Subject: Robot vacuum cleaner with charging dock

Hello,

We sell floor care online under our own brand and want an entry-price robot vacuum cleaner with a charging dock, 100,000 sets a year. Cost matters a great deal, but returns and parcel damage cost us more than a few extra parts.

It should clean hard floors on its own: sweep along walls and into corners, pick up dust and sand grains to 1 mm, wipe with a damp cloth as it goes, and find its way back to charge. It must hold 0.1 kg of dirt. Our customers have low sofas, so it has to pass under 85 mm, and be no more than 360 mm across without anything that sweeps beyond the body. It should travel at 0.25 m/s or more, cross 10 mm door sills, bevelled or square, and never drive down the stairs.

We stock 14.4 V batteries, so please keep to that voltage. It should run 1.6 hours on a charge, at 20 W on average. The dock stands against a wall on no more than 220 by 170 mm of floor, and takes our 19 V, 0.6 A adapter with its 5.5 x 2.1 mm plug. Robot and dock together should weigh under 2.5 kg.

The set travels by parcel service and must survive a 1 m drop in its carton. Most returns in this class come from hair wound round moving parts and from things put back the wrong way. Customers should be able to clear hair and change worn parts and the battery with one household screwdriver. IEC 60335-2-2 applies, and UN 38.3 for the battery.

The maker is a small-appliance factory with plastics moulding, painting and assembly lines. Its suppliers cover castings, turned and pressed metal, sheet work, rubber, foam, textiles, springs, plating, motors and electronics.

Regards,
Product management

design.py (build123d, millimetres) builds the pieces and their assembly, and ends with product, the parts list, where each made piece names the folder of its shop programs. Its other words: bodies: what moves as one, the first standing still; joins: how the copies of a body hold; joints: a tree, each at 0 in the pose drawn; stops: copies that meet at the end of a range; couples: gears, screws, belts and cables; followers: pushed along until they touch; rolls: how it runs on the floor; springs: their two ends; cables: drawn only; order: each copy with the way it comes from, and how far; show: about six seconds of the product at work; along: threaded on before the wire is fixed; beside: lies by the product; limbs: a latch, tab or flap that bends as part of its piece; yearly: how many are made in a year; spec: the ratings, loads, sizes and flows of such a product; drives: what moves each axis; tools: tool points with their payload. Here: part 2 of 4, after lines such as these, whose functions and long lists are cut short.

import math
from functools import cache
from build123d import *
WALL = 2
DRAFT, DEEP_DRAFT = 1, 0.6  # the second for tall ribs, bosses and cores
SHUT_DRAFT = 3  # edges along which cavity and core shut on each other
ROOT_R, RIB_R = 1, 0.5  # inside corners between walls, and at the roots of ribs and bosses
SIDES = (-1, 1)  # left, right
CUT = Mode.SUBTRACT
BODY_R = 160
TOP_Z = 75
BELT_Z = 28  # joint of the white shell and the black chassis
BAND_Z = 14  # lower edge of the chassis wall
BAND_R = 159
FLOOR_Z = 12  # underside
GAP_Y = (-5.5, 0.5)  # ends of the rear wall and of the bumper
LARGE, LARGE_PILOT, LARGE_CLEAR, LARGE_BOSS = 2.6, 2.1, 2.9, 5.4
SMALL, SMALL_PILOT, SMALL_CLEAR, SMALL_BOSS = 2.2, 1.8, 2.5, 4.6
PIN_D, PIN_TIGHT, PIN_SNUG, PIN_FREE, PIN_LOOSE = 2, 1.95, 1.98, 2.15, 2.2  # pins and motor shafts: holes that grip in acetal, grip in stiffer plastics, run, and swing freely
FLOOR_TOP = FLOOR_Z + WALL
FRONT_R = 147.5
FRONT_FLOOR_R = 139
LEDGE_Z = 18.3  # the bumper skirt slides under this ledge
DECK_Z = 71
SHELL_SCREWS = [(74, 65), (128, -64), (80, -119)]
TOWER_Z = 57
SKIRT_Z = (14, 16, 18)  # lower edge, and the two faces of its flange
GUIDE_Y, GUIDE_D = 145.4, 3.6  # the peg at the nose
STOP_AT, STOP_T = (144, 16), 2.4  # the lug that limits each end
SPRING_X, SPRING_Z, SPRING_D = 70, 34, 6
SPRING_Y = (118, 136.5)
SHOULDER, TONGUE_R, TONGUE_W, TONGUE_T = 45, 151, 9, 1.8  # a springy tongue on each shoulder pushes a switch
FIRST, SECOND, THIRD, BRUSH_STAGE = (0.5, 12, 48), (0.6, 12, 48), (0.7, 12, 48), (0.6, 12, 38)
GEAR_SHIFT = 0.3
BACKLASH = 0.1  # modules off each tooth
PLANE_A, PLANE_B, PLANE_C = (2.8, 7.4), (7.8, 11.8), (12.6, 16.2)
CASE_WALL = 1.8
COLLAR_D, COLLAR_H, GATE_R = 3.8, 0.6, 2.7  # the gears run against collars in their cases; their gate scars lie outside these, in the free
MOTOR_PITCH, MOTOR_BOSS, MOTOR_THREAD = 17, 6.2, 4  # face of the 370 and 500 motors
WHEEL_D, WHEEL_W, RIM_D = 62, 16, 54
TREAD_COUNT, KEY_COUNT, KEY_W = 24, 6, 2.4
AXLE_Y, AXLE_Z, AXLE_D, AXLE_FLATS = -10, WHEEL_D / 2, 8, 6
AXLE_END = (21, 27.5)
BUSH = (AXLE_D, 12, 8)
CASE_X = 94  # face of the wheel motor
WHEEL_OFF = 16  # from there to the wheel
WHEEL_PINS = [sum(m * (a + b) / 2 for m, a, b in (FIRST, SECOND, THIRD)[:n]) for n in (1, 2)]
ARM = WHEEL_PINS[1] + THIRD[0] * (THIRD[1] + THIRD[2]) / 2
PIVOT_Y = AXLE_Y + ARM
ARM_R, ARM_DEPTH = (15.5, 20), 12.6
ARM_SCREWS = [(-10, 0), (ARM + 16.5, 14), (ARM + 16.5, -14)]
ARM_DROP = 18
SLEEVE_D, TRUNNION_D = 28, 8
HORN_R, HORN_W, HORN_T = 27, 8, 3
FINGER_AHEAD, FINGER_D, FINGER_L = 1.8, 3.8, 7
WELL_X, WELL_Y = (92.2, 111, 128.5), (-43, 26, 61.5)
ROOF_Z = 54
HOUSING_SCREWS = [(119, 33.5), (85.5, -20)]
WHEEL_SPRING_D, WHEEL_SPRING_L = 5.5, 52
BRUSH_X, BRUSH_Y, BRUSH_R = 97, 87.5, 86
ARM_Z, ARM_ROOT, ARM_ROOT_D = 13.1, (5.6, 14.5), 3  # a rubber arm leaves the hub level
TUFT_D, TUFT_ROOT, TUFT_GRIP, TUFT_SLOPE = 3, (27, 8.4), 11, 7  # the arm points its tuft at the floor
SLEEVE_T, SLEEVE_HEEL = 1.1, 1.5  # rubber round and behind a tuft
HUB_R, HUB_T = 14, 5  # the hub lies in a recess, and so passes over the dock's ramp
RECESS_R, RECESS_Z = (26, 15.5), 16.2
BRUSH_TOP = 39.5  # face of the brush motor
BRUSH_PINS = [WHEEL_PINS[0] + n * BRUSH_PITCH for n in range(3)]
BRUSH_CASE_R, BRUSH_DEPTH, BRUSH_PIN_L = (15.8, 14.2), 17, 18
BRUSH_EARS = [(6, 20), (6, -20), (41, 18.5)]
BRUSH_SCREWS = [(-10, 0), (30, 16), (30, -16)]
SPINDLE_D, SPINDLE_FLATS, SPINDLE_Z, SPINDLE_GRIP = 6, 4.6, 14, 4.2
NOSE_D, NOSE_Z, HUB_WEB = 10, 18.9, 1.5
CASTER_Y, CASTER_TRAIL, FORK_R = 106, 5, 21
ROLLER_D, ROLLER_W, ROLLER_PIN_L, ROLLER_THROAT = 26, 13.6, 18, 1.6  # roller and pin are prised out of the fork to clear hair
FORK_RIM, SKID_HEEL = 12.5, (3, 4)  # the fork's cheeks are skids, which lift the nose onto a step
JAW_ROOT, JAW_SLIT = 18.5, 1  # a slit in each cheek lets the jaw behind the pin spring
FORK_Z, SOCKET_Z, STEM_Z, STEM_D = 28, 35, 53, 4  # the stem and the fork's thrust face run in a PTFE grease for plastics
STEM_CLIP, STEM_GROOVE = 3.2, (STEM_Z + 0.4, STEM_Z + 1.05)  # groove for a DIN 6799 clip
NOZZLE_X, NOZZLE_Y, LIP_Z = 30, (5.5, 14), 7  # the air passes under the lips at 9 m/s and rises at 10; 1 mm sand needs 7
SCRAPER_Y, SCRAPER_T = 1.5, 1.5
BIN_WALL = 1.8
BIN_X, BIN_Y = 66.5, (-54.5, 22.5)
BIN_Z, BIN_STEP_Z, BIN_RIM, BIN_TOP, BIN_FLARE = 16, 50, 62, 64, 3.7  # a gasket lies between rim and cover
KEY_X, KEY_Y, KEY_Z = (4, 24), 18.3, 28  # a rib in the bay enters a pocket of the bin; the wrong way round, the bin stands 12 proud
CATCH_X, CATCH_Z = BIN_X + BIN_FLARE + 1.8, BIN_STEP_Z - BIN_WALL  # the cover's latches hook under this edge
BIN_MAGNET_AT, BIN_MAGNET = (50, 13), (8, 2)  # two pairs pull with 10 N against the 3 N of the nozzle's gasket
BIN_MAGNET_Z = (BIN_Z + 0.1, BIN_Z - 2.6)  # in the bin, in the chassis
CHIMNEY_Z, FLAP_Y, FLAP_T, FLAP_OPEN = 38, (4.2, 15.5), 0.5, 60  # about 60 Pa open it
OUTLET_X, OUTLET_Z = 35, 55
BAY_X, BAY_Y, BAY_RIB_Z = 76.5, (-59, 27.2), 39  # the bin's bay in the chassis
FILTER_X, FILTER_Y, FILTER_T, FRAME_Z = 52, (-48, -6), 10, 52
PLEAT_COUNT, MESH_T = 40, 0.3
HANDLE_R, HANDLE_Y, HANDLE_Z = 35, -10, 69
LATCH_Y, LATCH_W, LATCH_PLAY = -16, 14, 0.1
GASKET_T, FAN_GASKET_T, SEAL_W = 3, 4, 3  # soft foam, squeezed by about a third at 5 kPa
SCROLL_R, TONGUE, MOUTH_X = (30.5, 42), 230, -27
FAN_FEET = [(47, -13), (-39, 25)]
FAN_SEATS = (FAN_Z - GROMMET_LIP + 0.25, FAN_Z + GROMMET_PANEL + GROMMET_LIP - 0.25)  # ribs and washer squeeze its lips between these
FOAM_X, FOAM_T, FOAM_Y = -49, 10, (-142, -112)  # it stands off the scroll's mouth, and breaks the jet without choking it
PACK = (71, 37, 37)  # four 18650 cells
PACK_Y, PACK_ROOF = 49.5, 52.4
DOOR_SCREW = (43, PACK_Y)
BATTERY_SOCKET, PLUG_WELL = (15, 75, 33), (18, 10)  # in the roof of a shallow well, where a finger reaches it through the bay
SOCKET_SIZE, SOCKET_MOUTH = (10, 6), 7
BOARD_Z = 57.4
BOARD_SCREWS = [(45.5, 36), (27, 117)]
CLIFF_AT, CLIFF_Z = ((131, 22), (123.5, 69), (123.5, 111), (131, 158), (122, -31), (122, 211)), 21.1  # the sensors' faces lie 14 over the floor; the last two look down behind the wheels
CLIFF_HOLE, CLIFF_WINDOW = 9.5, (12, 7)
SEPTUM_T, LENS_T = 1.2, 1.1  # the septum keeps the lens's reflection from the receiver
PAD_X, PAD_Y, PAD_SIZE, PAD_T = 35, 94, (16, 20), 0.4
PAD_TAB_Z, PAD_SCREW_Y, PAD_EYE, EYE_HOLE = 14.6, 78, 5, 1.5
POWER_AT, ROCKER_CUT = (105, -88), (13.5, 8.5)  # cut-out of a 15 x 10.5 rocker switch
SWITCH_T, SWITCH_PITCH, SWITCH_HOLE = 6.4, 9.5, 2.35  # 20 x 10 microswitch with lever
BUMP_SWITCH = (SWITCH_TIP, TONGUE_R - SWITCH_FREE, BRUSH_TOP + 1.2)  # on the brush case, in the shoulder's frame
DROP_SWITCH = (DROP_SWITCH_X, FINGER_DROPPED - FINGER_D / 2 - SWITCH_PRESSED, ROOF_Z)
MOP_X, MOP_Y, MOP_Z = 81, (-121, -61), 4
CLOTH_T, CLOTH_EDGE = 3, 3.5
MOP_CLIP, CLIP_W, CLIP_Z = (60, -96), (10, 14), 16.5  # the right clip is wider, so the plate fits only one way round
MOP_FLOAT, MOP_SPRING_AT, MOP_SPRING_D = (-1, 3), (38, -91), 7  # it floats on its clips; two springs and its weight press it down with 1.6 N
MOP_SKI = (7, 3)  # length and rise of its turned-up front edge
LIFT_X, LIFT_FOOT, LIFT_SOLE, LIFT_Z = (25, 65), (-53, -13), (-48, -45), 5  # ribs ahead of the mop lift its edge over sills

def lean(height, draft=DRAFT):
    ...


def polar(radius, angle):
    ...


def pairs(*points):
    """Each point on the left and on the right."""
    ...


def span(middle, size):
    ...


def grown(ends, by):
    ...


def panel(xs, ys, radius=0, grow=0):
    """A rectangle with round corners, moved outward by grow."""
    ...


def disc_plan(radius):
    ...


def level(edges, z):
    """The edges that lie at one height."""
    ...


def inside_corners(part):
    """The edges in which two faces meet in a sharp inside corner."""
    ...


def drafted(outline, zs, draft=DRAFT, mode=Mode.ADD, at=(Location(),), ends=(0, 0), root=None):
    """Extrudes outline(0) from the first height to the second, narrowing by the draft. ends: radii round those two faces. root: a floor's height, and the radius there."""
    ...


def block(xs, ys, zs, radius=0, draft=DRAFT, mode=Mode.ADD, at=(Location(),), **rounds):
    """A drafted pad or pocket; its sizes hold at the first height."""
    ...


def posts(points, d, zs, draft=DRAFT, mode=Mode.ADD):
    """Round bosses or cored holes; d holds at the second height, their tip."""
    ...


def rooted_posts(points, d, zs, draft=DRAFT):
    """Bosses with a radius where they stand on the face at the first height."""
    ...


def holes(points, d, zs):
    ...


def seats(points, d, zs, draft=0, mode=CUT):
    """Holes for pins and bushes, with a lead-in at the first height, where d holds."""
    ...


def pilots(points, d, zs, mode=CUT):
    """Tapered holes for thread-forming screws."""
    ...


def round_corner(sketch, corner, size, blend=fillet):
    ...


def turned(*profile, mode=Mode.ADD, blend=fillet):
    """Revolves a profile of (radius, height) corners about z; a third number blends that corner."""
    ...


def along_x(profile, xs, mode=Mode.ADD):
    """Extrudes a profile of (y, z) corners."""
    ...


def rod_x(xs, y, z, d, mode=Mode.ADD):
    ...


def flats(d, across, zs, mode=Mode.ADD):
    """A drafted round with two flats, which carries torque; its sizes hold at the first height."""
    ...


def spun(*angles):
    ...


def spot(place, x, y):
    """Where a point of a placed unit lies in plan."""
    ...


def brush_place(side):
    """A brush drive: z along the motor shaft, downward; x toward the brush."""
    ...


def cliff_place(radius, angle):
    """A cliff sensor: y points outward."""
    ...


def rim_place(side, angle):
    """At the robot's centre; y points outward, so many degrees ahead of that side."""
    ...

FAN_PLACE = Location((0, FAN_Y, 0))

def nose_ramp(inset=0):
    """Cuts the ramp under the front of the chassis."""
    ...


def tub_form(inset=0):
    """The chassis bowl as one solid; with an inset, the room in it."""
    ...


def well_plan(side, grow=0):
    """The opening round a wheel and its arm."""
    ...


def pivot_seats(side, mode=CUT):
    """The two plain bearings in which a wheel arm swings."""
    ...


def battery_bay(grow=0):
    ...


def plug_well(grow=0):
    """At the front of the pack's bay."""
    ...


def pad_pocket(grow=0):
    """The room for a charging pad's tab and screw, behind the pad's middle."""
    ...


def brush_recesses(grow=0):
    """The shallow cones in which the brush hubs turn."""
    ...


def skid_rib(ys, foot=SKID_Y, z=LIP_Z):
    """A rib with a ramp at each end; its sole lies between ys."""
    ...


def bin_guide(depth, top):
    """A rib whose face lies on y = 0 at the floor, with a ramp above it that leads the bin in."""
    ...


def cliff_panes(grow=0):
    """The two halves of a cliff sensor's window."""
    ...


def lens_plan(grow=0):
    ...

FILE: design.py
def make_chassis():
    brush_ears = [spot(brush_place(side), *ear) for side in SIDES for ear in BRUSH_EARS]
    fan_feet = [spot(FAN_PLACE, *foot) for foot in FAN_FEET]
    cliffs, pads = [cliff_place(*at) for at in CLIFF_AT], [Location(p) for p in pairs((PAD_X, PAD_Y))]
    cliff_screws, cliff_pegs = ([spot(place, x, 0) for place in cliffs] for x in (CLIFF_HOLE, -CLIFF_HOLE))
    on_floor, on_ledge = ([ear for ear in brush_ears if (math.hypot(*ear) > FRONT_FLOOR_R) == outside] for outside in (False, True))
    bosses = [(on_floor, FLOOR_Z, BRUSH_TOP - WALL), (on_ledge, LEDGE_Z, BRUSH_TOP - WALL), (fan_feet, FLOOR_Z, FAN_SEATS[1]),
              (pairs(*HOUSING_SCREWS), FLOOR_Z, AXLE_Z), (pairs(*BOARD_SCREWS), FLOOR_Z, BOARD_Z)]
    caster, root, bay_top, pad_roof = [(0, CASTER_Y)], FLOOR_Z + 1, DECK_Z - WALL - 0.2, PAD_TAB_Z + PAD_T
    wall_root, rib_root, socket = (FLOOR_TOP, ROOT_R), (FLOOR_TOP, RIB_R), lambda grow: Location(caster[0]) * disc_plan(FORK_R + 1.4 + grow)
    with BuildPart() as chassis:
        add(tub_form())
        add(tub_form(WALL), mode=CUT)
        # everything from here on lies inside or underneath
        with BuildPart():  # lip inside the rear wall of the shell
            turned((BAND_R - WALL - 5, BAND_Z + 0.3), (BAND_R - WALL, BAND_Z + 0.3), (BAND_R - 1.3, BELT_Z), (BAND_R - 1.4, BELT_Z + 2.5), (BAND_R - WALL - 0.5, BELT_Z + 2.5),
                   (BAND_R - WALL - 1.45, BAND_Z + 1.3, ROOT_R))
            block(span(0, 2 * BODY_R), (-BODY_R, GAP_Y[0] - 4), (BAND_Z, BELT_Z + 3), mode=Mode.INTERSECT)
        with BuildPart():  # bay for the bin, open toward the fan
            block(grown((-BAY_X, BAY_X), 2.6), grown(BAY_Y, 2.6), (root, bay_top), 8.6, DEEP_DRAFT, root=wall_root)
            block((-BAY_X, BAY_X), BAY_Y, (FLOOR_TOP, bay_top), 6, -DEEP_DRAFT, CUT, ends=(ROOT_R, 0))
            block(span(0, 2 * OUTLET_X + 11), span(BAY_Y[0], 10), (bay_top, OUTLET_Z - 5.5), mode=CUT)
        guides = [Location((side * (BIN_X + 0.25), y), (0, 0, -90 * side)) for y in grown(BIN_Y, -14) for side in SIDES]  # ribs that carry and centre the bin
        block(span(0, 1.6), (-8.25, 1.75), (root, BIN_Z), at=guides)
        with Locations(*guides):
            add(bin_guide(BAY_X - BIN_X + 0.7, BAY_RIB_Z))
        with Locations(*pairs((BIN_MAGNET_AT[0], BIN_Y[1] + BIN_FLARE - 0.55))):  # these hold the bin against the fan's gasket
            add(bin_guide(2.5, FRAME_Z))
        block(KEY_X, span(KEY_Y, 1.8), (root, KEY_Z), root=rib_root)
        posts(pairs(BIN_MAGNET_AT), BIN_MAGNET[0] + 3.2, (root, BIN_MAGNET_Z[1] + BIN_MAGNET[1]))
        holes(pairs(BIN_MAGNET_AT), BIN_MAGNET[0] + 0.2, (BIN_MAGNET_Z[1] - 0.1, BIN_Z))
        with BuildPart():  # roofs of the brushes' recesses
            add(brush_recesses(1.8))
            posts([(0, 0)], 2 * FRONT_FLOOR_R - 2, (FLOOR_Z, BELT_Z), 0, Mode.INTERSECT)
        for side in SIDES:  # wheel wells
            drafted(lambda grow: well_plan(side, WALL + grow), (AXLE_Z, root), -DRAFT, root=wall_root)
            drafted(lambda grow: well_plan(side, grow), (AXLE_Z, FLOOR_Z), mode=CUT)
            pivot_seats(side)
        drafted(lambda grow: battery_bay(2.2 + grow), (root, PACK_ROOF + 1.8), DEEP_DRAFT, ends=(0, ROOT_R + 1.8), root=wall_root)
        drafted(lambda grow: plug_well(2.2 + grow), (root, BATTERY_SOCKET[2] + WALL), DEEP_DRAFT, root=wall_root)
        drafted(lambda grow: socket(WALL - grow), (SOCKET_Z + WALL, root), ends=(ROOT_R + WALL, 0), root=wall_root)
        rooted_posts(caster, STEM_D + 4, (SOCKET_Z + WALL, STEM_Z))
        rooted_posts(pairs(*SHELL_SCREWS), 9, (FLOOR_TOP, TOWER_Z), DEEP_DRAFT)
        posts(pairs(DOOR_SCREW), LARGE_BOSS + 6, (root, FLOOR_TOP + WALL))
        posts(pairs(DOOR_SCREW), LARGE_BOSS, (root, FLOOR_TOP + 9))
        with BuildPart():
            for points, foot, top in bosses:
                rooted_posts(points, LARGE_BOSS, (foot + WALL, top), DEEP_DRAFT)
        crosses = [Location(foot) * turn for foot in fan_feet for turn in spun(0, 90)]  # the fan's grommets stand on crossed ribs
        block(span(0, 12), span(0, 1.8), (root, FAN_SEATS[0]), draft=DEEP_DRAFT, at=crosses, root=rib_root)
        for width, place in zip(CLIP_W, clip_places()):
            block(span(0, width + 2), (0.1, 0.1 + WALL), (root, CLIP_Z), at=[place])  # the mop's clips catch on these
        posts(cliff_screws, SMALL_BOSS, (root, CLIFF_Z))
        posts(cliff_pegs, 3.4, (root, CLIFF_Z))
        posts(cliff_pegs, 2, (CLIFF_Z, CLIFF_Z + 2.5))
        block(span(0, PAD_SIZE[0] + 4), (PAD_SCREW_Y - PAD_Y - 8, 3.2 - PAD_SIZE[1] / 2), (root, pad_roof + 1.8), at=pads)
        posts(pairs((PAD_X, PAD_SCREW_Y)), SMALL_BOSS, (pad_roof, pad_roof + 6.8))
        with BuildPart():  # cradles for the bumper springs
            for side in SIDES:
                x, top = side * SPRING_X, SPRING_Z + SPRING_D / 2
                block(span(x, SPRING_D + 4), (SPRING_Y[0] - 1.8, SPRING_Y[0] + 10), (root, top))
                block(span(x, SPRING_D + 0.4), (SPRING_Y[0], BODY_R), (top, root), mode=CUT)
                block(span(x, 1.5), (SPRING_Y[0] - 1, SPRING_Y[0] + 10), (root, SPRING_Z - SPRING_D / 2))
            turned((0, root), (FRONT_FLOOR_R - 1, root), (FRONT_FLOOR_R - 1, LEDGE_Z + 1), (FRONT_R - 1, LEDGE_Z + 1), (FRONT_R - 1.4, top), (0, top), mode=Mode.INTERSECT)
        for x in (FOAM_X + 0.6, FOAM_X - FOAM_T - 0.6):  # the exhaust foam stands between two ribs
            block(span(x, 1.6), grown(FOAM_Y, -2), (root, FLOOR_TOP + 14), root=rib_root)
        nose_ramp()
        # guide peg and stop lugs for the bumper's skirt
        posts([(0, GUIDE_Y)], GUIDE_D, (LEDGE_Z, SKIRT_Z[1] - 0.4), 0)
        for side in SIDES:
            block((side * (FRONT_FLOOR_R - 2), side * (STOP_AT[0] + 2)), span(STOP_AT[1], STOP_T), (LEDGE_Z, SKIRT_Z[1] - 0.4), draft=0)
        # nozzle: a lip all round between skids, with a slot behind it for the scraper
        lip = (SCRAPER_Y - 2.6, NOZZLE_Y[1] + WALL)
        block(span(0, 2 * NOZZLE_X + WALL), lip, (FLOOR_Z, LIP_Z), root=(FLOOR_Z, ROOT_R))
        with Locations(*pairs((NOZZLE_X / 3, 0), (NOZZLE_X + WALL / 2, 0))):
            add(skid_rib(lip))
        with Locations(*pairs(*[(x, 0) for x in LIFT_X])):
            add(skid_rib(LIFT_SOLE, LIFT_FOOT, LIFT_Z))
        block(span(0, 2 * NOZZLE_X - 0.4), span(SCRAPER_Y, SCRAPER_T + 0.1), (LIP_Z, FLOOR_Z), mode=CUT)
        block(span(0, 2 * NOZZLE_X), NOZZLE_Y, (LIP_Z, FLOOR_TOP), 1, mode=CUT)
        # pockets that open downward
        add(brush_recesses(), mode=CUT)
        drafted(battery_bay, (FLOOR_Z, PACK_ROOF), DEEP_DRAFT, CUT, ends=(0, ROOT_R))
        drafted(plug_well, (FLOOR_Z, BATTERY_SOCKET[2]), DEEP_DRAFT, CUT, ends=(0, RIB_R))
        drafted(pad_pocket, (FLOOR_Z, pad_roof), mode=CUT, at=pads)
        block(*[span(0, size + 0.4) for size in PAD_SIZE], (FLOOR_Z, FLOOR_Z + PAD_T), 0, 0, CUT, pads)  # the floor backs each pad
        for side in SIDES:
            block((side * (PACK[0] / 2 - 4), side * (DOOR_SCREW[0] + 3.8)), span(PACK_Y, 7.6), (FLOOR_Z, FLOOR_TOP), 3.6, 0, CUT)
        drafted(lambda grow: socket(-grow), (SOCKET_Z, FLOOR_Z), mode=CUT, ends=(ROOT_R, 0))
        posts(pairs(*SHELL_SCREWS), 5.6, (FLOOR_Z, TOWER_Z - WALL), DEEP_DRAFT, CUT)
        # holes
        holes(pairs(*SHELL_SCREWS), LARGE_CLEAR, (TOWER_Z - WALL, TOWER_Z))
        with BuildPart(mode=CUT):
            seats(caster, STEM_D + 0.5, (SOCKET_Z, STEM_Z), DEEP_DRAFT, Mode.ADD)
            pilots(pairs(DOOR_SCREW), LARGE_PILOT, (FLOOR_TOP, FLOOR_TOP + 7.5), Mode.ADD)
            for points, foot, top in bosses:
                pilots(points, LARGE_PILOT, (top, top - 8), Mode.ADD)
                posts(points, 2.8, (foot, top - 9.5), DEEP_DRAFT)
            pilots(cliff_screws, SMALL_PILOT, (CLIFF_Z, FLOOR_TOP), Mode.ADD)
            pilots(pairs((PAD_X, PAD_SCREW_Y)), SMALL_PILOT, (pad_roof, pad_roof + 5.4), Mode.ADD)
        floor = (FLOOR_Z, FLOOR_TOP)
        holes(pairs((BRUSH_X, BRUSH_Y)), NOSE_D + 0.2, (RECESS_Z, NOSE_Z))
        block(*[span(at, size + 0.3) for at, size in zip(BATTERY_SOCKET, SOCKET_SIZE)], (BATTERY_SOCKET[2], BATTERY_SOCKET[2] + WALL), 0, 0, CUT)
        drafted(lambda grow: lens_plan(0.15), (FLOOR_TOP + ROOT_R, FLOOR_TOP - LENS_T), 0, CUT, cliffs)  # the lenses lie back from the underside, where nothing scratches them
        block(span(0, SEPTUM_T), span(0, CLIFF_WINDOW[1]), (FLOOR_TOP - LENS_T, FLOOR_TOP), draft=0, at=cliffs)
        for pane in cliff_panes():
            block(*pane, floor, 1, 0, CUT, cliffs)
        block(span(0, PAD_SIZE[0] + 0.4), (PAD_SIZE[1] / 2 - 1.4, PAD_SIZE[1] / 2 + 0.2), floor, 0, 0, CUT, pads)  # slots for the pads' rims, and windows for their leads
        block(span(0, 4.6), span(0, 6.5), (pad_roof, pad_roof + WALL), 1, 0, CUT, [Location(p) for p in pairs((PAD_X - PAD_EYE - 0.3, PAD_SCREW_Y))])
        for width, place in zip(CLIP_W, clip_places()):
            block(span(0, width + 0.3), (-2.6, 0.1), floor, 0, 0, CUT, [place])
        block(span(POWER_AT[0], ROCKER_CUT[0]), span(POWER_AT[1], ROCKER_CUT[1]), floor, 0, 0, CUT)
    return chassis.part


def make_battery_door():
    with BuildPart() as door:
        for plan in (battery_bay, plug_well):
            extrude(plan(-0.25).moved(Location((0, 0, FLOOR_Z))), WALL)
        block(span(0, 2 * DOOR_SCREW[0] + 7), span(PACK_Y, 7), (FLOOR_Z, FLOOR_TOP), 3.4, 0)
        holes(pairs(DOOR_SCREW), LARGE_CLEAR, (FLOOR_Z, FLOOR_TOP))
    return door.part


def make_battery_pad():
    with BuildPart() as pad:
        block(span(0, 20), span(0, 30), (0, 2), 2, 0)
    return pad.part


def make_cliff_lens():
    zs = (FLOOR_TOP - LENS_T, FLOOR_TOP)
    with BuildPart() as lens:
        extrude(lens_plan().moved(Location((0, 0, zs[0]))), LENS_T)
        block(span(0, SEPTUM_T + 0.2), span(0, CLIFF_WINDOW[1] + 0.3), zs, 0, 0, CUT)
    return lens.part


def make_scraper():
    with BuildPart() as scraper:
        block(span(0, 2 * NOZZLE_X - 0.8), (0.5, FLOOR_Z), span(0, SCRAPER_T), 0.6, 0)
    return scraper.part


def bent_strip(line, thickness, radius, width):
    """Adds a strip of even thickness whose middle follows line, a list of (y, z) corners."""
    with BuildLine(Plane.YZ) as path:
        FilletPolyline(*line, radius=radius + thickness / 2)
    spine = path.wire()
    with BuildSketch(Plane(spine @ 0, x_dir=(1, 0, 0), z_dir=spine % 0)) as section:
        Rectangle(width, thickness)
    sweep(section.sketch, spine)


def pad_line():
    """The charging pad from its free edge: rim, contact face, riser and tab."""
    front, rear = PAD_SIZE[1] / 2 - PAD_T / 2, PAD_T / 2 - PAD_SIZE[1] / 2
    face, tab = FLOOR_Z + PAD_T / 2, PAD_TAB_Z + PAD_T / 2
    return [(front, face + 3.5), (front, face), (rear, face), (rear, tab), (PAD_SCREW_Y - PAD_Y - 4, tab)]


def make_charging_pad():
    with BuildPart() as pad:
        bent_strip(pad_line(), PAD_T, 2 * PAD_T, PAD_SIZE[0])
        holes([(0, PAD_SCREW_Y - PAD_Y)], SMALL_CLEAR, (PAD_TAB_Z - 1, PAD_TAB_Z + 1))
        holes(pairs((PAD_EYE, PAD_SCREW_Y - PAD_Y)), EYE_HOLE, (PAD_TAB_Z - 1, PAD_TAB_Z + 1))  # solder eyes
    return pad.part


# ---------------------------------------------------------------- mop

def clip_places():
    """On the face of each clip of the mop plate; y points outward."""
    return [Location((side * MOP_CLIP[0], MOP_CLIP[1], 0), (0, 0, -90 * side)) for side in SIDES]


def clip_windows(z=MOP_Z, draft=-DRAFT, mode=CUT):
    """The openings under the clips' barbs; their sizes hold at the clips' roots."""
    root, catch = MOP_Z + WALL, CLIP_Z - MOP_FLOAT[0] - 0.1
    for width, place in zip(CLIP_W, clip_places()):
        block(span(0, width + 2), (-lean(catch - root, SHUT_DRAFT), 2), (root, z), 0, draft, mode, [place])


def mop_clip(width):
    """Its barb has a ramp both ways, so that about 12 N pull the plate off."""
    root, catch = MOP_Z + WALL, CLIP_Z - MOP_FLOAT[0] - 0.1
    with BuildPart() as clip:
        along_x([(-1.9, root), (-lean(catch - root, SHUT_DRAFT), root), (0, catch), (0.75, catch + 0.75), (0.75, catch + 1.1), (-0.3, catch + 3.2), (-1.1, catch + 3.2)], span(0, 2 * width))
        with BuildSketch(Plane.XY.offset(root)):
            Rectangle(width, 8)
        extrude(amount=catch + 4 - root, taper=DRAFT, mode=Mode.INTERSECT)
    return clip.part


def make_mop_plate():
    xs, top = (-MOP_X, MOP_X), MOP_Z + WALL
    with BuildPart() as plate:
        block(xs, MOP_Y, (MOP_Z, top), 4, 5)
        with BuildPart():  # a frame that stiffens it, and stops it against the chassis
            block(grown(xs, -12), grown(MOP_Y, -10), (top, FLOOR_Z - MOP_FLOAT[1]), 6)
            block(grown(xs, -13.4), grown(MOP_Y, -11.4), (top, FLOOR_Z), 4.6, -DRAFT, CUT)
        front, (length, rise) = MOP_Y[1], MOP_SKI
        along_x([(front - 1, MOP_Z), (front, MOP_Z), (front + length, MOP_Z + rise), (front + length - 0.2, top + rise - 0.2), (front - 1, top - 0.2)], grown(xs, -4.5))
        posts(pairs(MOP_SPRING_AT), MOP_SPRING_D - 2 * MOP_SPRING["wire"] + 0.25, (top, top + 1.5), 0)  # the springs' end coils are sprung over these
        posts(pairs(MOP_SPRING_AT), MOP_SPRING_D - 3.4, (top + 1.5, top), mode=CUT)
        for width, place in zip(CLIP_W, clip_places()):
            with Locations(place):
                add(mop_clip(width))
        clip_windows()
    return plate.part


def make_mop_cloth():
    with BuildPart() as cloth:
        block(grown((-MOP_X, MOP_X), CLOTH_EDGE), grown(MOP_Y, CLOTH_EDGE), (0, CLOTH_T), 8, 0)
    return cloth.part


def make_mop_tape():
    with BuildPart() as tape:
        block(span(0, 150), span(0, 16), (CLOTH_T, MOP_Z), 0, 0)
    return tape.part


# ---------------------------------------------------------------- gears and gear cases

def toothed(module, count, zs, pinion):
    """Adds 20 degree involute teeth. A pinion has a tooth on +x, a wheel a gap."""
    shift, pressure = GEAR_SHIFT if pinion else -GEAR_SHIFT, math.radians(20)
    pitch = module * count / 2
    base, root, tip = pitch * math.cos(pressure), pitch - module * (1.25 - shift), pitch + module * (0.9 + shift)
    involute = lambda angle: math.tan(angle) - angle
    half = lambda r: math.degrees((math.pi / 2 + 2 * shift * math.tan(pressure) - BACKLASH) / count + involute(pressure) - involute(math.acos(min(base / r, 1))))
    start, step = max(base, root), 360 / count
    flank = (start, (start + tip) / 2, tip)
    edges = []
    for k in range(count):
        middle = (k + (0 if pinion else 0.5)) * step
        up, down = ([polar(r, middle + way * half(r)) for r in flank] for way in SIDES)
        feet = [polar(root, middle - half(start)), polar(root, middle + half(start)), polar(root, middle + step - half(start))]
        edges += [Edge.make_three_point_arc(*up), Edge.make_line(up[2], down[2]), Edge.make_three_point_arc(*down), Edge.make_line(feet[1], feet[2])]
        if root < base:
            edges += [Edge.make_line(feet[0], up[0]), Edge.make_line(down[0], feet[1])]
    extrude(Face(Wire(edges)).moved(Location((0, 0, zs[0]))), zs[1] - zs[0], dir=(0, 0, 1))


def gear_wheel(stage, zs, hub_d):
    """Adds a wheel with a rim and a web; it is cored from the first height."""
    module, _, count = stage
    toothed(module, count, sorted(zs), False)
    rim, web = module * (count / 2 - 1.6) - 1.6, zs[1] - math.copysign(1.8, zs[1] - zs[0])
    turned((hub_d / 2, zs[0]), (rim, zs[0]), (rim - 0.2, web), (hub_d / 2 + 0.2, web), mode=CUT)


def make_motor_pinion():
    with BuildPart() as pinion:
        toothed(*FIRST[:2], PLANE_A, True)
        seats([(0, 0)], PIN_TIGHT, PLANE_A)
    return pinion.part


def make_first_gear():
    with BuildPart() as gear:
        gear_wheel(FIRST, (PLANE_A[0], PLANE_A[1] - 0.4), 5)
        toothed(*SECOND[:2], (PLANE_A[1] - 0.4, PLANE_B[1]), True)
        seats([(0, 0)], PIN_FREE, (PLANE_A[0], PLANE_B[1]))
    return gear.part


def make_second_gear():
    with BuildPart() as gear:
        gear_wheel(SECOND, PLANE_B[::-1], 5)
        toothed(*THIRD[:2], (PLANE_A[0], PLANE_B[0]), True)
        seats([(0, 0)], PIN_FREE, (PLANE_A[0], PLANE_B[1]))
    return gear.part


def make_axle_gear():
    web = PLANE_A[1] - 0.4
    with BuildPart() as gear:
        gear_wheel(THIRD, (PLANE_A[0], web), AXLE_D + 2)
        posts([(0, 0)], AXLE_D + 2, (PLANE_A[0], PLANE_A[0] - 0.4), 0)
        posts([(0, 0)], AXLE_D + 1.4, (web, ARM_DEPTH - 0.2))
        posts([(0, 0)], AXLE_D - 0.1, (0, web), 0)
        posts([(0, 0)], AXLE_D - 0.25, (ARM_DEPTH - 0.2, AXLE_END[0]), DEEP_DRAFT)
        flats(AXLE_D - 0.25, AXLE_FLATS, AXLE_END)
        posts([(0, 0)], 4.2, (0, AXLE_END[1] - 11), mode=CUT)
        pilots([(0, 0)], LARGE_PILOT, (AXLE_END[1], AXLE_END[1] - 9.5))
    return gear.part


def make_brush_idler():
    ends = (PLANE_A[0], PLANE_C[1])
    with BuildPart() as gear:
        gear_wheel(BRUSH_STAGE, PLANE_B, 4.6)
        toothed(*BRUSH_STAGE[:2], (PLANE_B[1], PLANE_C[1]), True)
        posts([(0, 0)], 4.2, (PLANE_B[0], ends[0]))
        seats([(0, 0)], PIN_FREE, ends)
    return gear.part


def make_brush_gear():
    foot, end = PLANE_A[0] + 0.6, BRUSH_TOP - SPINDLE_Z
    with BuildPart() as gear:
        gear_wheel(BRUSH_STAGE, PLANE_C, 5.4)
        posts([(0, 0)], 5, (PLANE_C[0], foot))
        posts([(0, 0)], SPINDLE_D + 2, (PLANE_C[1], BRUSH_DEPTH - 0.2), 0)
        posts([(0, 0)], SPINDLE_D - 0.15, (PLANE_C[1], end - SPINDLE_GRIP), DEEP_DRAFT)
        flats(SPINDLE_D - 0.15, SPINDLE_FLATS, (end - SPINDLE_GRIP, end))
        seats([(0, 0)], PIN_FREE + 0.25, (foot, BRUSH_PIN_L + 0.25), DEEP_DRAFT)  # its floor takes the thrust on the pin's end, so the gate scar on the foot runs free
        pilots([(0, 0)], SMALL_PILOT, (end, end - 5.8))
    return gear.part


def case_plan(length, radii, grow=0):
    """Two arcs and their tangents."""
    near, far = radii[0] + grow, radii[1] + grow
    angle = math.degrees(math.acos((near - far) / length))
    (x0, y0), (x1, y1) = polar(near, angle), polar(far, angle)
    with BuildSketch() as plan:
        with BuildLine():
            ThreePointArc((x0, y0), (-near, 0), (x0, -y0))
            Line((x0, -y0), (length + x1, -y1))
            ThreePointArc((length + x1, -y1), (length + far, 0), (length + x1, y1))
            Line((length + x1, y1), (x0, y0))
        make_face()
    return plan.sketch


def gear_case(length, radii, depth, pins, screws, motor_screw):
    """Adds the deep half of a gear case: the motor sits on its floor at z = 0."""
    plan = lambda inset: lambda grow: case_plan(length, radii, grow - inset)
    extrude(plan(0)(0), WALL)
    drafted(plan(0), (WALL, depth))
    drafted(plan(CASE_WALL), (WALL, depth), -DRAFT, CUT, ends=(CASE_WALL / 2, 0))
    posts(screws, SMALL_BOSS, (0, depth))
    posts([(x, 0) for x in pins], 4.4, (0, -1.2), 0)
    posts([(x, 0) for x in pins], COLLAR_D, (WALL, WALL + COLLAR_H), 0)
    pilots(screws, SMALL_PILOT, (depth, WALL))
    seats([(x, 0) for x in pins], PIN_SNUG, (WALL + COLLAR_H, 0))
    holes([(0, 0)], MOTOR_BOSS + 0.1, (0, WALL))
    holes([(0, side * MOTOR_PITCH / 2) for side in SIDES], motor_screw + 0.2, (0, WALL))


def gear_cover(length, radii, depth, pins, screws):
    """Adds the lid of a gear case, with a lip inside the case's wall."""
    top, taper = depth + WALL, lean(depth - WALL)
    extrude(case_plan(length, radii, taper - CASE_WALL - 0.08).moved(Location((0, 0, depth))), 0.5, dir=(0, 0, -1))
    extrude(case_plan(length, radii, taper - CASE_WALL - 1.08).moved(Location((0, 0, depth))), 0.5, dir=(0, 0, -1), mode=CUT)
    holes(screws, SMALL_BOSS + 0.6, (depth - 1, depth))
    extrude(case_plan(length, radii, -taper).moved(Location((0, 0, depth))), WALL, dir=(0, 0, 1))
    posts(screws, SMALL_BOSS + 0.4, (depth, top), 0)
    posts([(x, 0) for x in pins], 4.4, (top, top + 1), 0)
    posts([(x, 0) for x in pins], COLLAR_D, (depth, depth - COLLAR_H), 0)
    seats([(x, 0) for x in pins], PIN_FREE - 0.05, (depth - COLLAR_H, top - 0.2))
    holes(screws, SMALL_CLEAR, (depth, top))


# ---------------------------------------------------------------- wheel units

@cache
def make_left_wheel_case():
    with BuildPart() as case:
        gear_case(ARM, ARM_R, ARM_DEPTH, WHEEL_PINS, ARM_SCREWS, 3)
        turned((12.35, 0), (12.45, -6), (SLEEVE_D / 2 - 0.05, -6), (SLEEVE_D / 2, -1.4), (ARM_R[0], -1.4), (ARM_R[0], 0))  # sleeve: the inner pivot
        posts([(ARM, 0)], AXLE_D + 4, (WALL + 0.2, -1.4), 0)
        seats([(ARM, 0)], AXLE_D + 0.1, (WALL + 0.2, -0.2))
        block(span(0, HORN_W), (ARM_R[0] - 1.2, HORN_R + 3), (0, HORN_T), 1, 0)  # horn for the spring
        holes([(HORN_W / 2 - 1.8, HORN_R)], 1.4, (0, HORN_T))  # eye for its hook
        posts([(-FINGER_AHEAD, HORN_R)], FINGER_D, (HORN_T, HORN_T + FINGER_L), DEEP_DRAFT)  # finger for the drop switch
        posts([(-FINGER_AHEAD, HORN_R)], 1.5, (0, HORN_T + 3), mode=CUT)
    return case.part


def make_right_wheel_case():
    with BuildPart() as case:
        add(make_left_wheel_case().mirror(Plane.XZ))
    return case.part


def make_wheel_cover():
    top = ARM_DEPTH + WALL
    with BuildPart() as cover:
        gear_cover(ARM, ARM_R, ARM_DEPTH, WHEEL_PINS, ARM_SCREWS)
        posts([(0, 0)], TRUNNION_D + 2.4, (top, WELL_X[1] - CASE_X - 0.3), 0)
        posts([(0, 0)], TRUNNION_D - 0.1, (top, top + 6))  # the outer pivot
        posts([(0, 0)], TRUNNION_D - 3.6, (ARM_DEPTH, top + 4.2), mode=CUT)
        posts([(ARM, 0)], 15.6, (top, ARM_DEPTH + BUSH[2]))
        holes([(ARM, 0)], BUSH[1] - 0.08, (ARM_DEPTH, ARM_DEPTH + BUSH[2]))  # seat of the 8 x 12 x 8 bush, which gear and hub keep in
        for end, inward in ((ARM_DEPTH, 1), (ARM_DEPTH + BUSH[2], -1)):
            posts([(ARM, 0)], BUSH[1] - 0.08, (end, end + inward), 15, CUT)
    return cover.part


def make_wheel_hub():
    inner, outer, rim, end = WHEEL_OFF, WHEEL_OFF + WHEEL_W, RIM_D / 2, AXLE_END[1]
    with BuildPart() as hub:
        turned((rim - 0.25, inner), (rim, outer - 1.5), (rim + 1.5, outer - 1.5), (rim + 1.5, outer), (4.2, outer), (4, end + 1.8), (0, end + 1.8),
               (0, AXLE_END[0]), (6, AXLE_END[0]), (6.2, outer - WALL), (rim - 2.1, outer - WALL), (rim - 1.8, inner))
        block((5.5, rim - 1), span(0, 1.4), (outer - WALL, AXLE_END[0] + 1), at=spun(*range(0, 360, 60)))
        fillet(inside_corners(hub.part).filter_by(lambda edge: 5 < math.hypot((edge @ 0.5).X, (edge @ 0.5).Y) < rim - 1 and (edge @ 0.5).Z > AXLE_END[0] + 2), 0.8 * ROOT_R)
        block(span(rim, 2), span(0, KEY_W), (outer - 1.5, inner), draft=DEEP_DRAFT, at=spun(*range(0, 360, 360 // KEY_COUNT)))  # keys for the tyre
        flats(AXLE_D - 0.15, AXLE_FLATS + 0.1, AXLE_END, CUT)
        block(span(0, AXLE_D - 0.8), span(0, 2.2), (end, end + 0.6), 1, 10, CUT)  # room for the gate scar on the axle's end
        holes([(0, 0)], LARGE_CLEAR, (end, outer))
    return hub.part


def make_tyre():
    zs = (WHEEL_OFF, WHEEL_OFF + WHEEL_W - 1.5)
    with BuildPart() as tyre:
        with BuildSketch(Plane.XY.offset(zs[0])):
            Circle(WHEEL_D / 2)
            Circle(RIM_D / 2 - 0.65, mode=CUT)  # stretched onto the rim
            with PolarLocations(RIM_D / 2 - 0.5, KEY_COUNT):
                Rectangle(3, KEY_W, mode=CUT)
            with PolarLocations(WHEEL_D / 2, TREAD_COUNT, 180 / TREAD_COUNT):
                RectangleRounded(3, 2.4, 0.6, mode=CUT)
        extrude(amount=zs[1] - zs[0])
    return tyre.part


def horn_slot():
    """The horn's slot in the housing roof: its rear end stops the arm."""
    drop = math.radians(ARM_DROP)
    return PIVOT_Y - (ROOF_Z - AXLE_Z) * math.tan(drop) - HORN_W / 2 / math.cos(drop), PIVOT_Y + HORN_W / 2 + 1


def spring_post():
    return PIVOT_Y - HORN_W / 2 - WHEEL_SPRING_L


def housing_form(inset=0):
    """The right wheel housing as one solid; with an inset, the room in it."""
    arch = WHEEL_D / 2 + 4.4 - inset
    with BuildPart() as form:
        block(grown((WELL_X[1] - 3.6, WELL_X[2] - 0.7), WALL - inset), span(AXLE_Y, 2 * WHEEL_D), (AXLE_Z, TOP_Z))
        rod_x((CASE_X, BODY_R), AXLE_Y, AXLE_Z, arch * 2, Mode.INTERSECT)
        block((CASE_X, BODY_R), span(AXLE_Y, 2 * WHEEL_D), (ROOF_Z - 4, TOP_Z), mode=Mode.INTERSECT)
        if inset:
            fillet(form.edges().filter_by(lambda edge: edge.geom_type != GeomType.LINE), ROOT_R)
        drafted(lambda grow: well_plan(1, WALL - inset + grow), (AXLE_Z, ROOF_Z - inset), ends=(0, ROOT_R * bool(inset)))
    return form.part


@cache
def make_right_wheel_housing():
    horn_x = CASE_X + HORN_T / 2
    with BuildPart() as housing:
        add(housing_form())
        (x0, y0), (x1, y1) = HOUSING_SCREWS
        block(span(x0, 8), (y0 - 8, y0 + 4), (AXLE_Z, AXLE_Z + WALL), 3, 0)  # ears for the screws
        block((x1 - 4, x1 + 8), span(y1, 8), (AXLE_Z, AXLE_Z + WALL), 3, 0)
        screw, peg = ([(x, DROP_SWITCH[1])] for x in span(DROP_SWITCH[0], SWITCH_PITCH))  # these hold the drop switch
        posts(peg, 4, (AXLE_Z, ROOF_Z))
        add(housing_form(WALL), mode=CUT)
        pivot_seats(1)
        holes(HOUSING_SCREWS, LARGE_CLEAR, (AXLE_Z, AXLE_Z + WALL))
        block(span(CASE_X + 1, 2), span(AXLE_Y, 8), (ROOF_Z - WALL, AXLE_Z + ARM_R[1]), draft=0)  # the arm bears on this under the robot's weight
        roof = (ROOF_Z - WALL, ROOF_Z)
        block(span(horn_x, HORN_T + 1), horn_slot(), roof, draft=0, mode=CUT)
        block((horn_x, CASE_X + HORN_T + FINGER_L + 1), span(PIVOT_Y + FINGER_AHEAD, FINGER_D + 1.6), roof, draft=0, mode=CUT)
        hook = AXLE_Z + HORN_R
        block(span(horn_x, 2.6), (spring_post() - 8, spring_post()), (ROOF_Z, hook + 3), 0.6)  # the spring's hook lies in the notch of this post
        block(span(horn_x, 4), (spring_post() - 2.9, spring_post() - 1.7), (hook + 3, hook - 0.3), mode=CUT)
        posts(peg, SWITCH_HOLE - 0.1, (ROOF_Z, ROOF_Z + 3), 0)
        posts(screw, SMALL_BOSS, (roof[0], ROOF_Z - 5))
        pilots(screw, SMALL_PILOT, (ROOF_Z, ROOF_Z - 5))
    return housing.part


def make_left_wheel_housing():
    with BuildPart() as housing:
        add(make_right_wheel_housing().mirror(Plane.YZ))
    return housing.part


# ---------------------------------------------------------------- side brushes

def make_brush_case():
    with BuildPart() as case:
        for x, y in BRUSH_EARS:
            block(span(x, 7), (math.copysign(10, y), y + math.copysign(3.5, y)), (0, WALL), 3.4, 0)
        gear_case(BRUSH_PINS[2], BRUSH_CASE_R, BRUSH_DEPTH, BRUSH_PINS, BRUSH_SCREWS, 2.5)
        holes([(0, 0)], 32.4, (-2, 0))
        holes(BRUSH_EARS, LARGE_CLEAR, (0, WALL))
        # seats for the bumper's switch; the same case serves left and right
        seat, to_case = BRUSH_TOP - BUMP_SWITCH[2], [brush_place(side).inverse() * rim_place(side, SHOULDER) for side in SIDES]
        pegs, screws = ([spot(place, side * x, BUMP_SWITCH[1]) for side, place in zip(SIDES, to_case)] for x in span(BUMP_SWITCH[0], SWITCH_PITCH))
        posts(pegs, 3.6, (0, seat), 0)
        posts(pegs, SWITCH_HOLE - 0.1, (seat, seat - 2.8), 0)
        posts(screws, SMALL_BOSS, (0, seat), 0)
        posts(screws, SMALL_BOSS, (WALL, seat + 6.4))
        pilots(screws, SMALL_PILOT, (seat, seat + 5.2))
    return case.part


def make_brush_cover():
    nose, first = [(BRUSH_PINS[2], 0)], [(BRUSH_PINS[0], 0)]
    with BuildPart() as cover:
        gear_cover(BRUSH_PINS[2], BRUSH_CASE_R, BRUSH_DEPTH, BRUSH_PINS[:2], BRUSH_SCREWS)
        posts(first, 4.4, (BRUSH_DEPTH, ARM_DEPTH))
        posts(first, COLLAR_D, (ARM_DEPTH, ARM_DEPTH - COLLAR_H), 0)
        seats(first, PIN_FREE - 0.05, (ARM_DEPTH - COLLAR_H, BRUSH_DEPTH + WALL - 0.2))
        posts(nose, NOSE_D, (BRUSH_DEPTH + WALL, BRUSH_TOP - NOSE_Z))
        posts(nose, SPINDLE_D + 0.05, (BRUSH_DEPTH, BRUSH_TOP - NOSE_Z), DEEP_DRAFT, CUT)
        posts(nose, SPINDLE_D + 0.25, (BRUSH_DEPTH, BRUSH_DEPTH + 0.3), 45, CUT)
    return cover.part

def hub_blank():
    """The hub without the rooms of its arms, built round their level."""
    half, seat = HUB_T / 2, SPINDLE_Z - ARM_Z
    with BuildPart() as hub:
        turned((0, seat - HUB_WEB), (2.35, seat - HUB_WEB), (2.45, -half), (4.3, -half), (4.45, seat), (HUB_R - 2, seat), (HUB_R - 1.85, -half), (HUB_R - 0.7, -half),
               (HUB_R, 0), (HUB_R - 0.2, half), (4.6, half), (4.5, seat + SPINDLE_GRIP), (0, seat + SPINDLE_GRIP))
        block((3.5, HUB_R - 1.2), span(0, ARM_ROOT_D + 2.2), (seat, 0.1 - half), draft=3, at=spun(0, 120, 240))
        flats(SPINDLE_D - 0.05, SPINDLE_FLATS + 0.1, (seat + SPINDLE_GRIP, seat), CUT)
        holes([(0, 0)], SMALL_CLEAR, (-half, half))
    return hub.part


def make_brush_hub():
    with BuildPart() as hub:
        add(hub_blank())
        with PolarLocations(sum(ARM_ROOT) / 2, 3):
            Cylinder(ARM_ROOT_D / 2, ARM_ROOT[1] - ARM_ROOT[0], rotation=(0, 90, 0), mode=CUT)
    return hub.part


def tuft_place():
    """On a tuft's root, in its arm's frame; x runs along the bristles."""
    return Location((TUFT_ROOT[0], 0, TUFT_ROOT[1] - ARM_Z), (0, TUFT_SLOPE, 0))


def arm_line():
    """The middle of an arm from the hub on, as (radius, height) corners."""
    corners = [(tuft_place() * Location((x, 0))).position for x in (-SLEEVE_HEEL, 2 * TUFT_GRIP)]
    return [(ARM_ROOT[1], 0), *[(corner.X, corner.Z) for corner in corners]]


def arm_blank():
    """The arm without the room of its tuft: a root in the hub, a neck that falls, and a sleeve."""
    sleeve, heel = TUFT_D + 2 * SLEEVE_T, -SLEEVE_HEEL
    with BuildPart() as arm:
        rod_x(ARM_ROOT, 0, 0, ARM_ROOT_D)
        for place, d in ((Location((ARM_ROOT[1], 0)), ARM_ROOT_D), (tuft_place() * Location((heel, 0)), sleeve)):
            with BuildSketch(Plane(place * Plane.YZ.location)):
                Circle(d / 2)
        loft(ruled=True)
        with Locations(tuft_place()):
            rod_x((heel, TUFT_GRIP), 0, 0, sleeve)
    return arm.part


def make_brush_arm():
    with BuildPart() as arm:
        add(arm_blank())
        with Locations(tuft_place()):
            rod_x((0, TUFT_GRIP), 0, 0, TUFT_D, CUT)
    return arm.part


def make_tuft():
    """A straight bundle of nylon bristles along x, which fans out toward its tip."""
    neck, length = TUFT_GRIP + 3, BRUSH_R - TUFT_ROOT[0]
    strands = [((0, 0), (0, 0)), ((1, 0), (5.2, 0)), ((-1, 0), (-5.2, 0)), ((0.5, 0.87), (1.6, 1.7)), ((-0.5, 0.87), (-1.6, 1.7)),
               ((0.5, -0.87), (2.6, -0.2)), ((-0.5, -0.87), (-2.6, -0.2))]
    with BuildPart() as tuft:
        rod_x((0, neck), 0, 0, TUFT_D)
        for ends in strands:
            for x, at, radius in zip((neck, length), ends, (0.47, 1)):
                with BuildSketch(Plane.YZ.offset(x)):
                    with Locations(at):
                        Circle(radius)
            loft(ruled=True)
    return tuft.part


# ---------------------------------------------------------------- caster

def make_caster_fork():
    y, axle, cheek = -CASTER_TRAIL, ROLLER_D / 2, ROLLER_W / 2 + 1.5
    toe = math.sqrt((FORK_R - 0.8) ** 2 - (cheek + 1.3) ** 2)
    with BuildPart() as fork:
        turned((0, FORK_Z), (FORK_R - 2.1, FORK_Z), (FORK_R - 1.8, FORK_RIM), (FORK_R, FORK_RIM), (FORK_R - 0.3, FORK_Z + 1), (FORK_R - 1.3, FORK_Z + WALL),
               (4, FORK_Z + WALL, ROOT_R), (3.9, SOCKET_Z), (0, SOCKET_Z))
        for side in SIDES:  # cheeks, each with a pad that ends the pin's slot
            with BuildPart():
                along_x([(y - 5, FORK_Z), (y - 3.4, axle - 4), SKID_HEEL, (toe, FORK_RIM), (toe, FORK_Z)], (0, side * FORK_R)[::side])
                block(span(side * cheek, 2.6), (-FORK_R, FORK_R), (FORK_Z, 0), draft=DEEP_DRAFT, mode=Mode.INTERSECT)
            block((side * cheek, side * (ROLLER_PIN_L / 2 + 1.6)), span(y, 7), (FORK_Z, axle - 6.5))
        fillet(level(inside_corners(fork.part), FORK_Z), 0.8 * ROOT_R)
        slot, half = span(0, ROLLER_PIN_L + 0.2), ROLLER_THROAT / 2
        rod_x(slot, y, axle, PIN_TIGHT, CUT)
        along_x([(y - half, axle), (y - half, axle - 1), (y - 2, axle - 8), (y + 2, axle - 8), (y + half, axle - 1), (y + half, axle)], slot, CUT)
        rear, through = y - half + lean(JAW_ROOT - axle, DEEP_DRAFT), grown(slot, 2)  # the pin bears on the stiff part ahead of the slit
        along_x([(y - 2, axle - 8), (y - half, axle - 1), (y - half, axle), (rear, JAW_ROOT), (rear + JAW_SLIT, JAW_ROOT),
                 (rear + JAW_SLIT + lean(JAW_ROOT - axle + 8, DEEP_DRAFT), axle - 8)], through, CUT)
        rod_x(through, rear + JAW_SLIT / 2, JAW_ROOT, JAW_SLIT, CUT)
        seats([(0, 0)], STEM_D - 0.05, (FORK_Z, SOCKET_Z))
    return fork.part


def make_caster_roller():
    half, radius = ROLLER_W / 2, ROLLER_D / 2
    with BuildPart() as roller:
        with BuildSketch(Plane.XZ):
            with BuildLine():
                tread = ThreePointArc((radius, 0), (radius - 0.3, half / 2), (radius - 1, half - 0.4))
                Polyline(tread @ 1, (radius - 2.4, half - 0.4), (radius - 2.6, 0.9), (2.7, 0.9), (2.5, half), (0, half), (0, 0), tread @ 0)
            make_face()
        revolve(axis=Axis.Z)
        mirror(about=Plane.XY)
        seats([(0, 0)], PIN_FREE, (-half, half))
    return roller.part


def stem_profile():
    """The stem as headed."""
    r, head, foot, end = STEM_D / 2, 0.8 * STEM_D, FORK_Z - 1.3, STEM_Z + 2.5
    return [(0, foot), (head - 0.3, foot), (head, foot + 0.3), (head, FORK_Z), (r, FORK_Z), (r, end - 0.3), (r - 0.3, end), (0, end)]


def make_caster_stem():
    with BuildPart() as stem:
        turned(*stem_profile())
        holes([(0, 0)], 2 * STEM_D, STEM_GROOVE)
        posts([(0, 0)], STEM_CLIP, STEM_GROOVE, 0)
    return stem.part


# ---------------------------------------------------------------- bin and filter

def bin_plan(grow=0):
    return panel((-BIN_X, BIN_X), BIN_Y, 5, grow)


def bin_form(inset=0):
    """The bin as one solid; with an inset, the room in it."""
    step, radius = BIN_STEP_Z - BIN_WALL + inset, BIN_WALL / 2
    with BuildPart() as form:
        drafted(lambda grow: bin_plan(grow - inset), (BIN_Z + inset, step), -DEEP_DRAFT, ends=(radius + BIN_WALL - inset, 0), root=None if inset else (step, radius))
        drafted(lambda grow: bin_plan(grow + BIN_FLARE - inset), (step, BIN_RIM), -DRAFT, ends=(radius * bool(inset), 0))
    return form.part


def bin_outlet(mode=CUT):
    """The notch that opens to the fan."""
    block((-OUTLET_X, OUTLET_X), span(BIN_Y[0], 10), (BIN_RIM, OUTLET_Z), 0, SHUT_DRAFT, mode)


def make_bin():
    with BuildPart() as box:
        add(bin_form())
        add(bin_form(BIN_WALL), mode=CUT)
        with BuildPart():  # chimney over the nozzle
            block(grown((-NOZZLE_X, NOZZLE_X), BIN_WALL), (NOZZLE_Y[0] - BIN_WALL, BIN_Y[1] - 0.5), (BIN_Z + 1, CHIMNEY_Z), 1, root=(BIN_Z + BIN_WALL, BIN_WALL / 2))
            add(bin_form(BIN_WALL / 2), mode=Mode.INTERSECT)
        fillet(inside_corners(box.part).filter_by(lambda edge: edge.length > 10), BIN_WALL / 2 - 0.1)
        block((-NOZZLE_X, NOZZLE_X), NOZZLE_Y, (BIN_Z, CHIMNEY_Z), 1, DEEP_DRAFT, CUT)
        block((-NOZZLE_X, NOZZLE_X), (NOZZLE_Y[1] + BIN_WALL, BIN_Y[1] - BIN_WALL), (BIN_Z, CHIMNEY_Z - BIN_WALL), 1, mode=CUT, ends=(0, RIB_R))  # pocket for the bay's key
        bin_outlet()
        rear = BIN_Y[0] - BIN_FLARE  # a lip under it eases the fan's gasket back
        along_x([(rear, CATCH_Z), (rear + 1.5, CATCH_Z - 3), (rear + 2.1, CATCH_Z - 3), (rear + 2.2, CATCH_Z)], span(0, 2 * OUTLET_X + 10))
        for side in SIDES:  # pads for the cover's latches, and ribs that locate them
            block((side * (CATCH_X - 2.3), side * CATCH_X), span(LATCH_Y, LATCH_W + 2), (CATCH_Z, BIN_RIM), draft=-DRAFT)
            for y in span(LATCH_Y, LATCH_W + 2.2):
                block((side * (CATCH_X - 2.3), side * (CATCH_X + 1.4)), span(y, 1.4), (CATCH_Z, BIN_RIM), draft=-DRAFT)
        posts(pairs(BIN_MAGNET_AT), BIN_MAGNET[0] + 3.2, (BIN_Z + 1, BIN_MAGNET_Z[0] + BIN_MAGNET[1] + 1.6))
        holes(pairs(BIN_MAGNET_AT), BIN_MAGNET[0] + 0.2, (BIN_Z, BIN_MAGNET_Z[0] + BIN_MAGNET[1] + 0.1))
    return box.part


def make_bin_flap():
    with BuildPart() as flap:
        block(grown((-NOZZLE_X, NOZZLE_X), 1.2), (FLAP_Y[0], BIN_Y[1] - WALL), (CHIMNEY_Z, CHIMNEY_Z + FLAP_T), 1.5, 0)
    return flap.part


def make_filter_frame():
    xs, top, level = (-FILTER_X, FILTER_X), FRAME_Z + BIN_WALL, Location((0, 0, FRAME_Z))
    foot = top - FILTER_T - MESH_T - 1.6
    with BuildPart() as frame:
        extrude(bin_plan(BIN_FLARE - BIN_WALL - 0.25).moved(level), BIN_WALL, dir=(0, 0, 1))
        extrude(bin_plan(-BIN_WALL + 0.1).moved(level), 1.2, dir=(0, 0, -1))  # lip inside the gasket
        extrude(bin_plan(-BIN_WALL - 1.1).moved(level), 1.2, dir=(0, 0, -1), mode=CUT)
        block(grown(xs, 1.8), grown(FILTER_Y, 1.8), (FRAME_Z, foot), 2, root=(FRAME_Z, BIN_WALL / 2))
        block(grown(xs, 0.1), grown(FILTER_Y, 0.1), (top, foot + 1.6), mode=CUT)
        cell = (2 * FILTER_X - 4) / 4
        block(span(0, cell - 2), grown(FILTER_Y, -3), (foot, foot + 1.6), 2, 0, CUT, [Location(((k - 1.5) * cell, 0)) for k in range(4)])
        block(span(0, 24), span(BIN_Y[1] - 14, 1.6), (top, BIN_RIM), root=(top, RIB_R))  # grip
        block(span(0, 20), (FILTER_Y[0] - 0.9, FILTER_Y[0] + 0.7), (foot, CHIMNEY_Z - 8), root=(foot, RIB_R))  # lands on the chimney if the frame is turned
    return frame.part


def make_filter_mesh():
    """A washable screen in the frame's basket, which keeps hair and fluff out of the pleats."""
    with BuildPart() as screen:
        block(grown((-FILTER_X, FILTER_X), -0.3), grown(FILTER_Y, -0.3), (0, MESH_T), 1, 0)
    return screen.part


def latch_windows(mode=CUT):
    """Openings over the barbs of the cover's latches; their sizes hold at the barbs."""
    for side in SIDES:
        block((side * (CATCH_X - 0.85), side * (CATCH_X + 0.4)), span(LATCH_Y, LATCH_W), (CATCH_Z - LATCH_PLAY, BIN_TOP + WALL), 0, -SHUT_DRAFT, mode)


def make_bin_cover():
    top, edge, catch = BIN_TOP + WALL, CATCH_X + 0.4, CATCH_Z - LATCH_PLAY
    root = edge + lean(BIN_TOP - catch, SHUT_DRAFT)
    with BuildPart() as cover:
        extrude(bin_plan(BIN_FLARE + 0.2).moved(Location((0, 0, BIN_TOP))), WALL, dir=(0, 0, 1))
        with BuildPart():  # a deep lip inside the gasket keeps the cover flat; it is open at the outlet
            drafted(lambda grow: bin_plan(BIN_FLARE - SEAL_W + grow), (BIN_TOP, BIN_TOP - 7))
            drafted(lambda grow: bin_plan(BIN_FLARE - SEAL_W - 1.6 - grow), (BIN_TOP, BIN_TOP - 7), mode=CUT)
            block((-OUTLET_X, OUTLET_X), span(BIN_Y[0], 10), (BIN_TOP, BIN_TOP - 7), draft=-DRAFT, mode=CUT)
        # posts near the latches hold the filter's frame and element down
        posts(pairs(*[(FILTER_X + 7, y) for y in grown(BIN_Y, -8)], (FILTER_X - 0.5, sum(FILTER_Y) / 2)), 2.6, (BIN_TOP, FRAME_Z + BIN_WALL))
        block(span(8, 1.6), span(BIN_Y[0] + 14, 12), (BIN_TOP, FRAME_Z + BIN_WALL + 2), root=(BIN_TOP, RIB_R))  # lands on the frame's grip if the cover is turned
        block(span(0, 2 * (root + 1.55)), span(LATCH_Y, LATCH_W + 6), (BIN_TOP, top), draft=0)
        with BuildPart():  # latches under the bin's pads
            with BuildSketch(Plane.XZ.offset(-LATCH_Y)):
                Polygon((root, BIN_TOP), (edge, catch), (edge - 1.15, catch), (edge - 1.15, catch - 0.5), (edge + 0.2, catch - 3), (edge + 1.2, catch - 3), (root + 1.55, BIN_TOP), align=None)
                mirror(about=Plane.YZ)
            extrude(amount=LATCH_W, both=True)
            block(span(0, 2 * BAY_X + 10), span(LATCH_Y, LATCH_W), (BIN_TOP, catch - 4), mode=Mode.INTERSECT)
        latch_windows()
        for side in SIDES:
            for way in SIDES:  # ears for the handle
                block(span(side * HANDLE_R + way * 4.3, 2.2), span(HANDLE_Y, 7), (top, HANDLE_Z + 2.8), 0.6)
            rod_x(span(side * HANDLE_R, 12), HANDLE_Y, HANDLE_Z, PIN_LOOSE, CUT)
    return cover.part


def make_bin_handle():
    """Built round its hinge line."""
    with BuildPart() as handle:
        with BuildSketch(Plane.XY.offset(BIN_TOP + WALL - HANDLE_Z)):
            Circle(HANDLE_R + 2.9)
            Circle(HANDLE_R - 2.9, mode=CUT)
            with Locations((0, -HANDLE_R - 7)):
                Rectangle(4 * HANDLE_R, 2 * HANDLE_R, mode=Mode.INTERSECT)
        extrude(amount=3)
        for side in SIDES:
            along_x([(-9, -3), (-4, -2.2), (0, -2.2), (0, 0), (-9, 0)], span(side * HANDLE_R, 5.8))
            rod_x(span(side * HANDLE_R, 5.8), 0, 0, 4.4)
        rod_x(span(0, 3 * HANDLE_R), 0, 0, PIN_SNUG, CUT)
    return handle.part


def make_nozzle_gasket():
    with BuildPart() as gasket:
        block(grown((-NOZZLE_X, NOZZLE_X), 4), grown(NOZZLE_Y, 3), (0, GASKET_T), 4, 0)
        block((-NOZZLE_X, NOZZLE_X), NOZZLE_Y, (0, GASKET_T), 1, 0, CUT)
    return gasket.part


def make_fan_gasket():
    with BuildPart() as gasket:
        block(grown((-OUTLET_X, OUTLET_X), 4), grown((OUTLET_Z, BIN_TOP), 4), (0, FAN_GASKET_T), 2, 0)
        block((-OUTLET_X, OUTLET_X), (OUTLET_Z, BIN_TOP), (0, FAN_GASKET_T), 1, 0, CUT)
    return gasket.part


def make_cover_gasket():
    """It runs round the bin's rim, and ends against the fan's gasket on each side of the outlet."""
    with BuildPart() as gasket:
        extrude(bin_plan(BIN_FLARE + 0.2), GASKET_T)
        extrude(bin_plan(BIN_FLARE + 0.2 - SEAL_W), GASKET_T, mode=CUT)
        block((-OUTLET_X, OUTLET_X), span(BIN_Y[0], 10), (0, GASKET_T), 0, 0, CUT)
    return gasket.part


def make_filter_gasket():
    outer = BIN_FLARE - BIN_WALL - 0.25
    with BuildPart() as gasket:
        extrude(bin_plan(outer), GASKET_T)
        extrude(bin_plan(outer - SEAL_W), GASKET_T, mode=CUT)
    return gasket.part


# ---------------------------------------------------------------- fan, round its own axis

def scroll_plan(grow=0, past=0, tip=0):
    """A spiral from the tongue round to the mouth; past draws the mouth out, tip rounds the tongue."""
    turn = TONGUE + 90
    points = [polar(SCROLL_R[0] + (SCROLL_R[1] - SCROLL_R[0]) * k / 8 + grow, TONGUE - turn * k / 8) for k in range(9)]
    inner = polar(SCROLL_R[0], TONGUE)[1] + grow
    start = (-math.sqrt((SCROLL_R[0] + grow) ** 2 - inner ** 2), inner)
    with BuildSketch() as plan:
        with BuildLine():
            ThreePointArc(start, *points[1:3])
            for k in range(2, 8, 2):
                ThreePointArc(*points[k:k + 3])
            Polyline(points[8], (MOUTH_X - past, points[8][1]), (MOUTH_X - past, inner), start)
        make_face()
        round_corner(plan, start, tip)
    return plan.sketch


def lugs(points, zs, width=8):
    """Adds ears that reach in toward the axis."""
    for x, y in points:
        reach = math.hypot(x, y)
        block((reach - 12 - width / 2, reach + width / 2), span(0, width), zs, width / 2 - 0.1, 0, at=spun(math.degrees(math.atan2(y, x))))
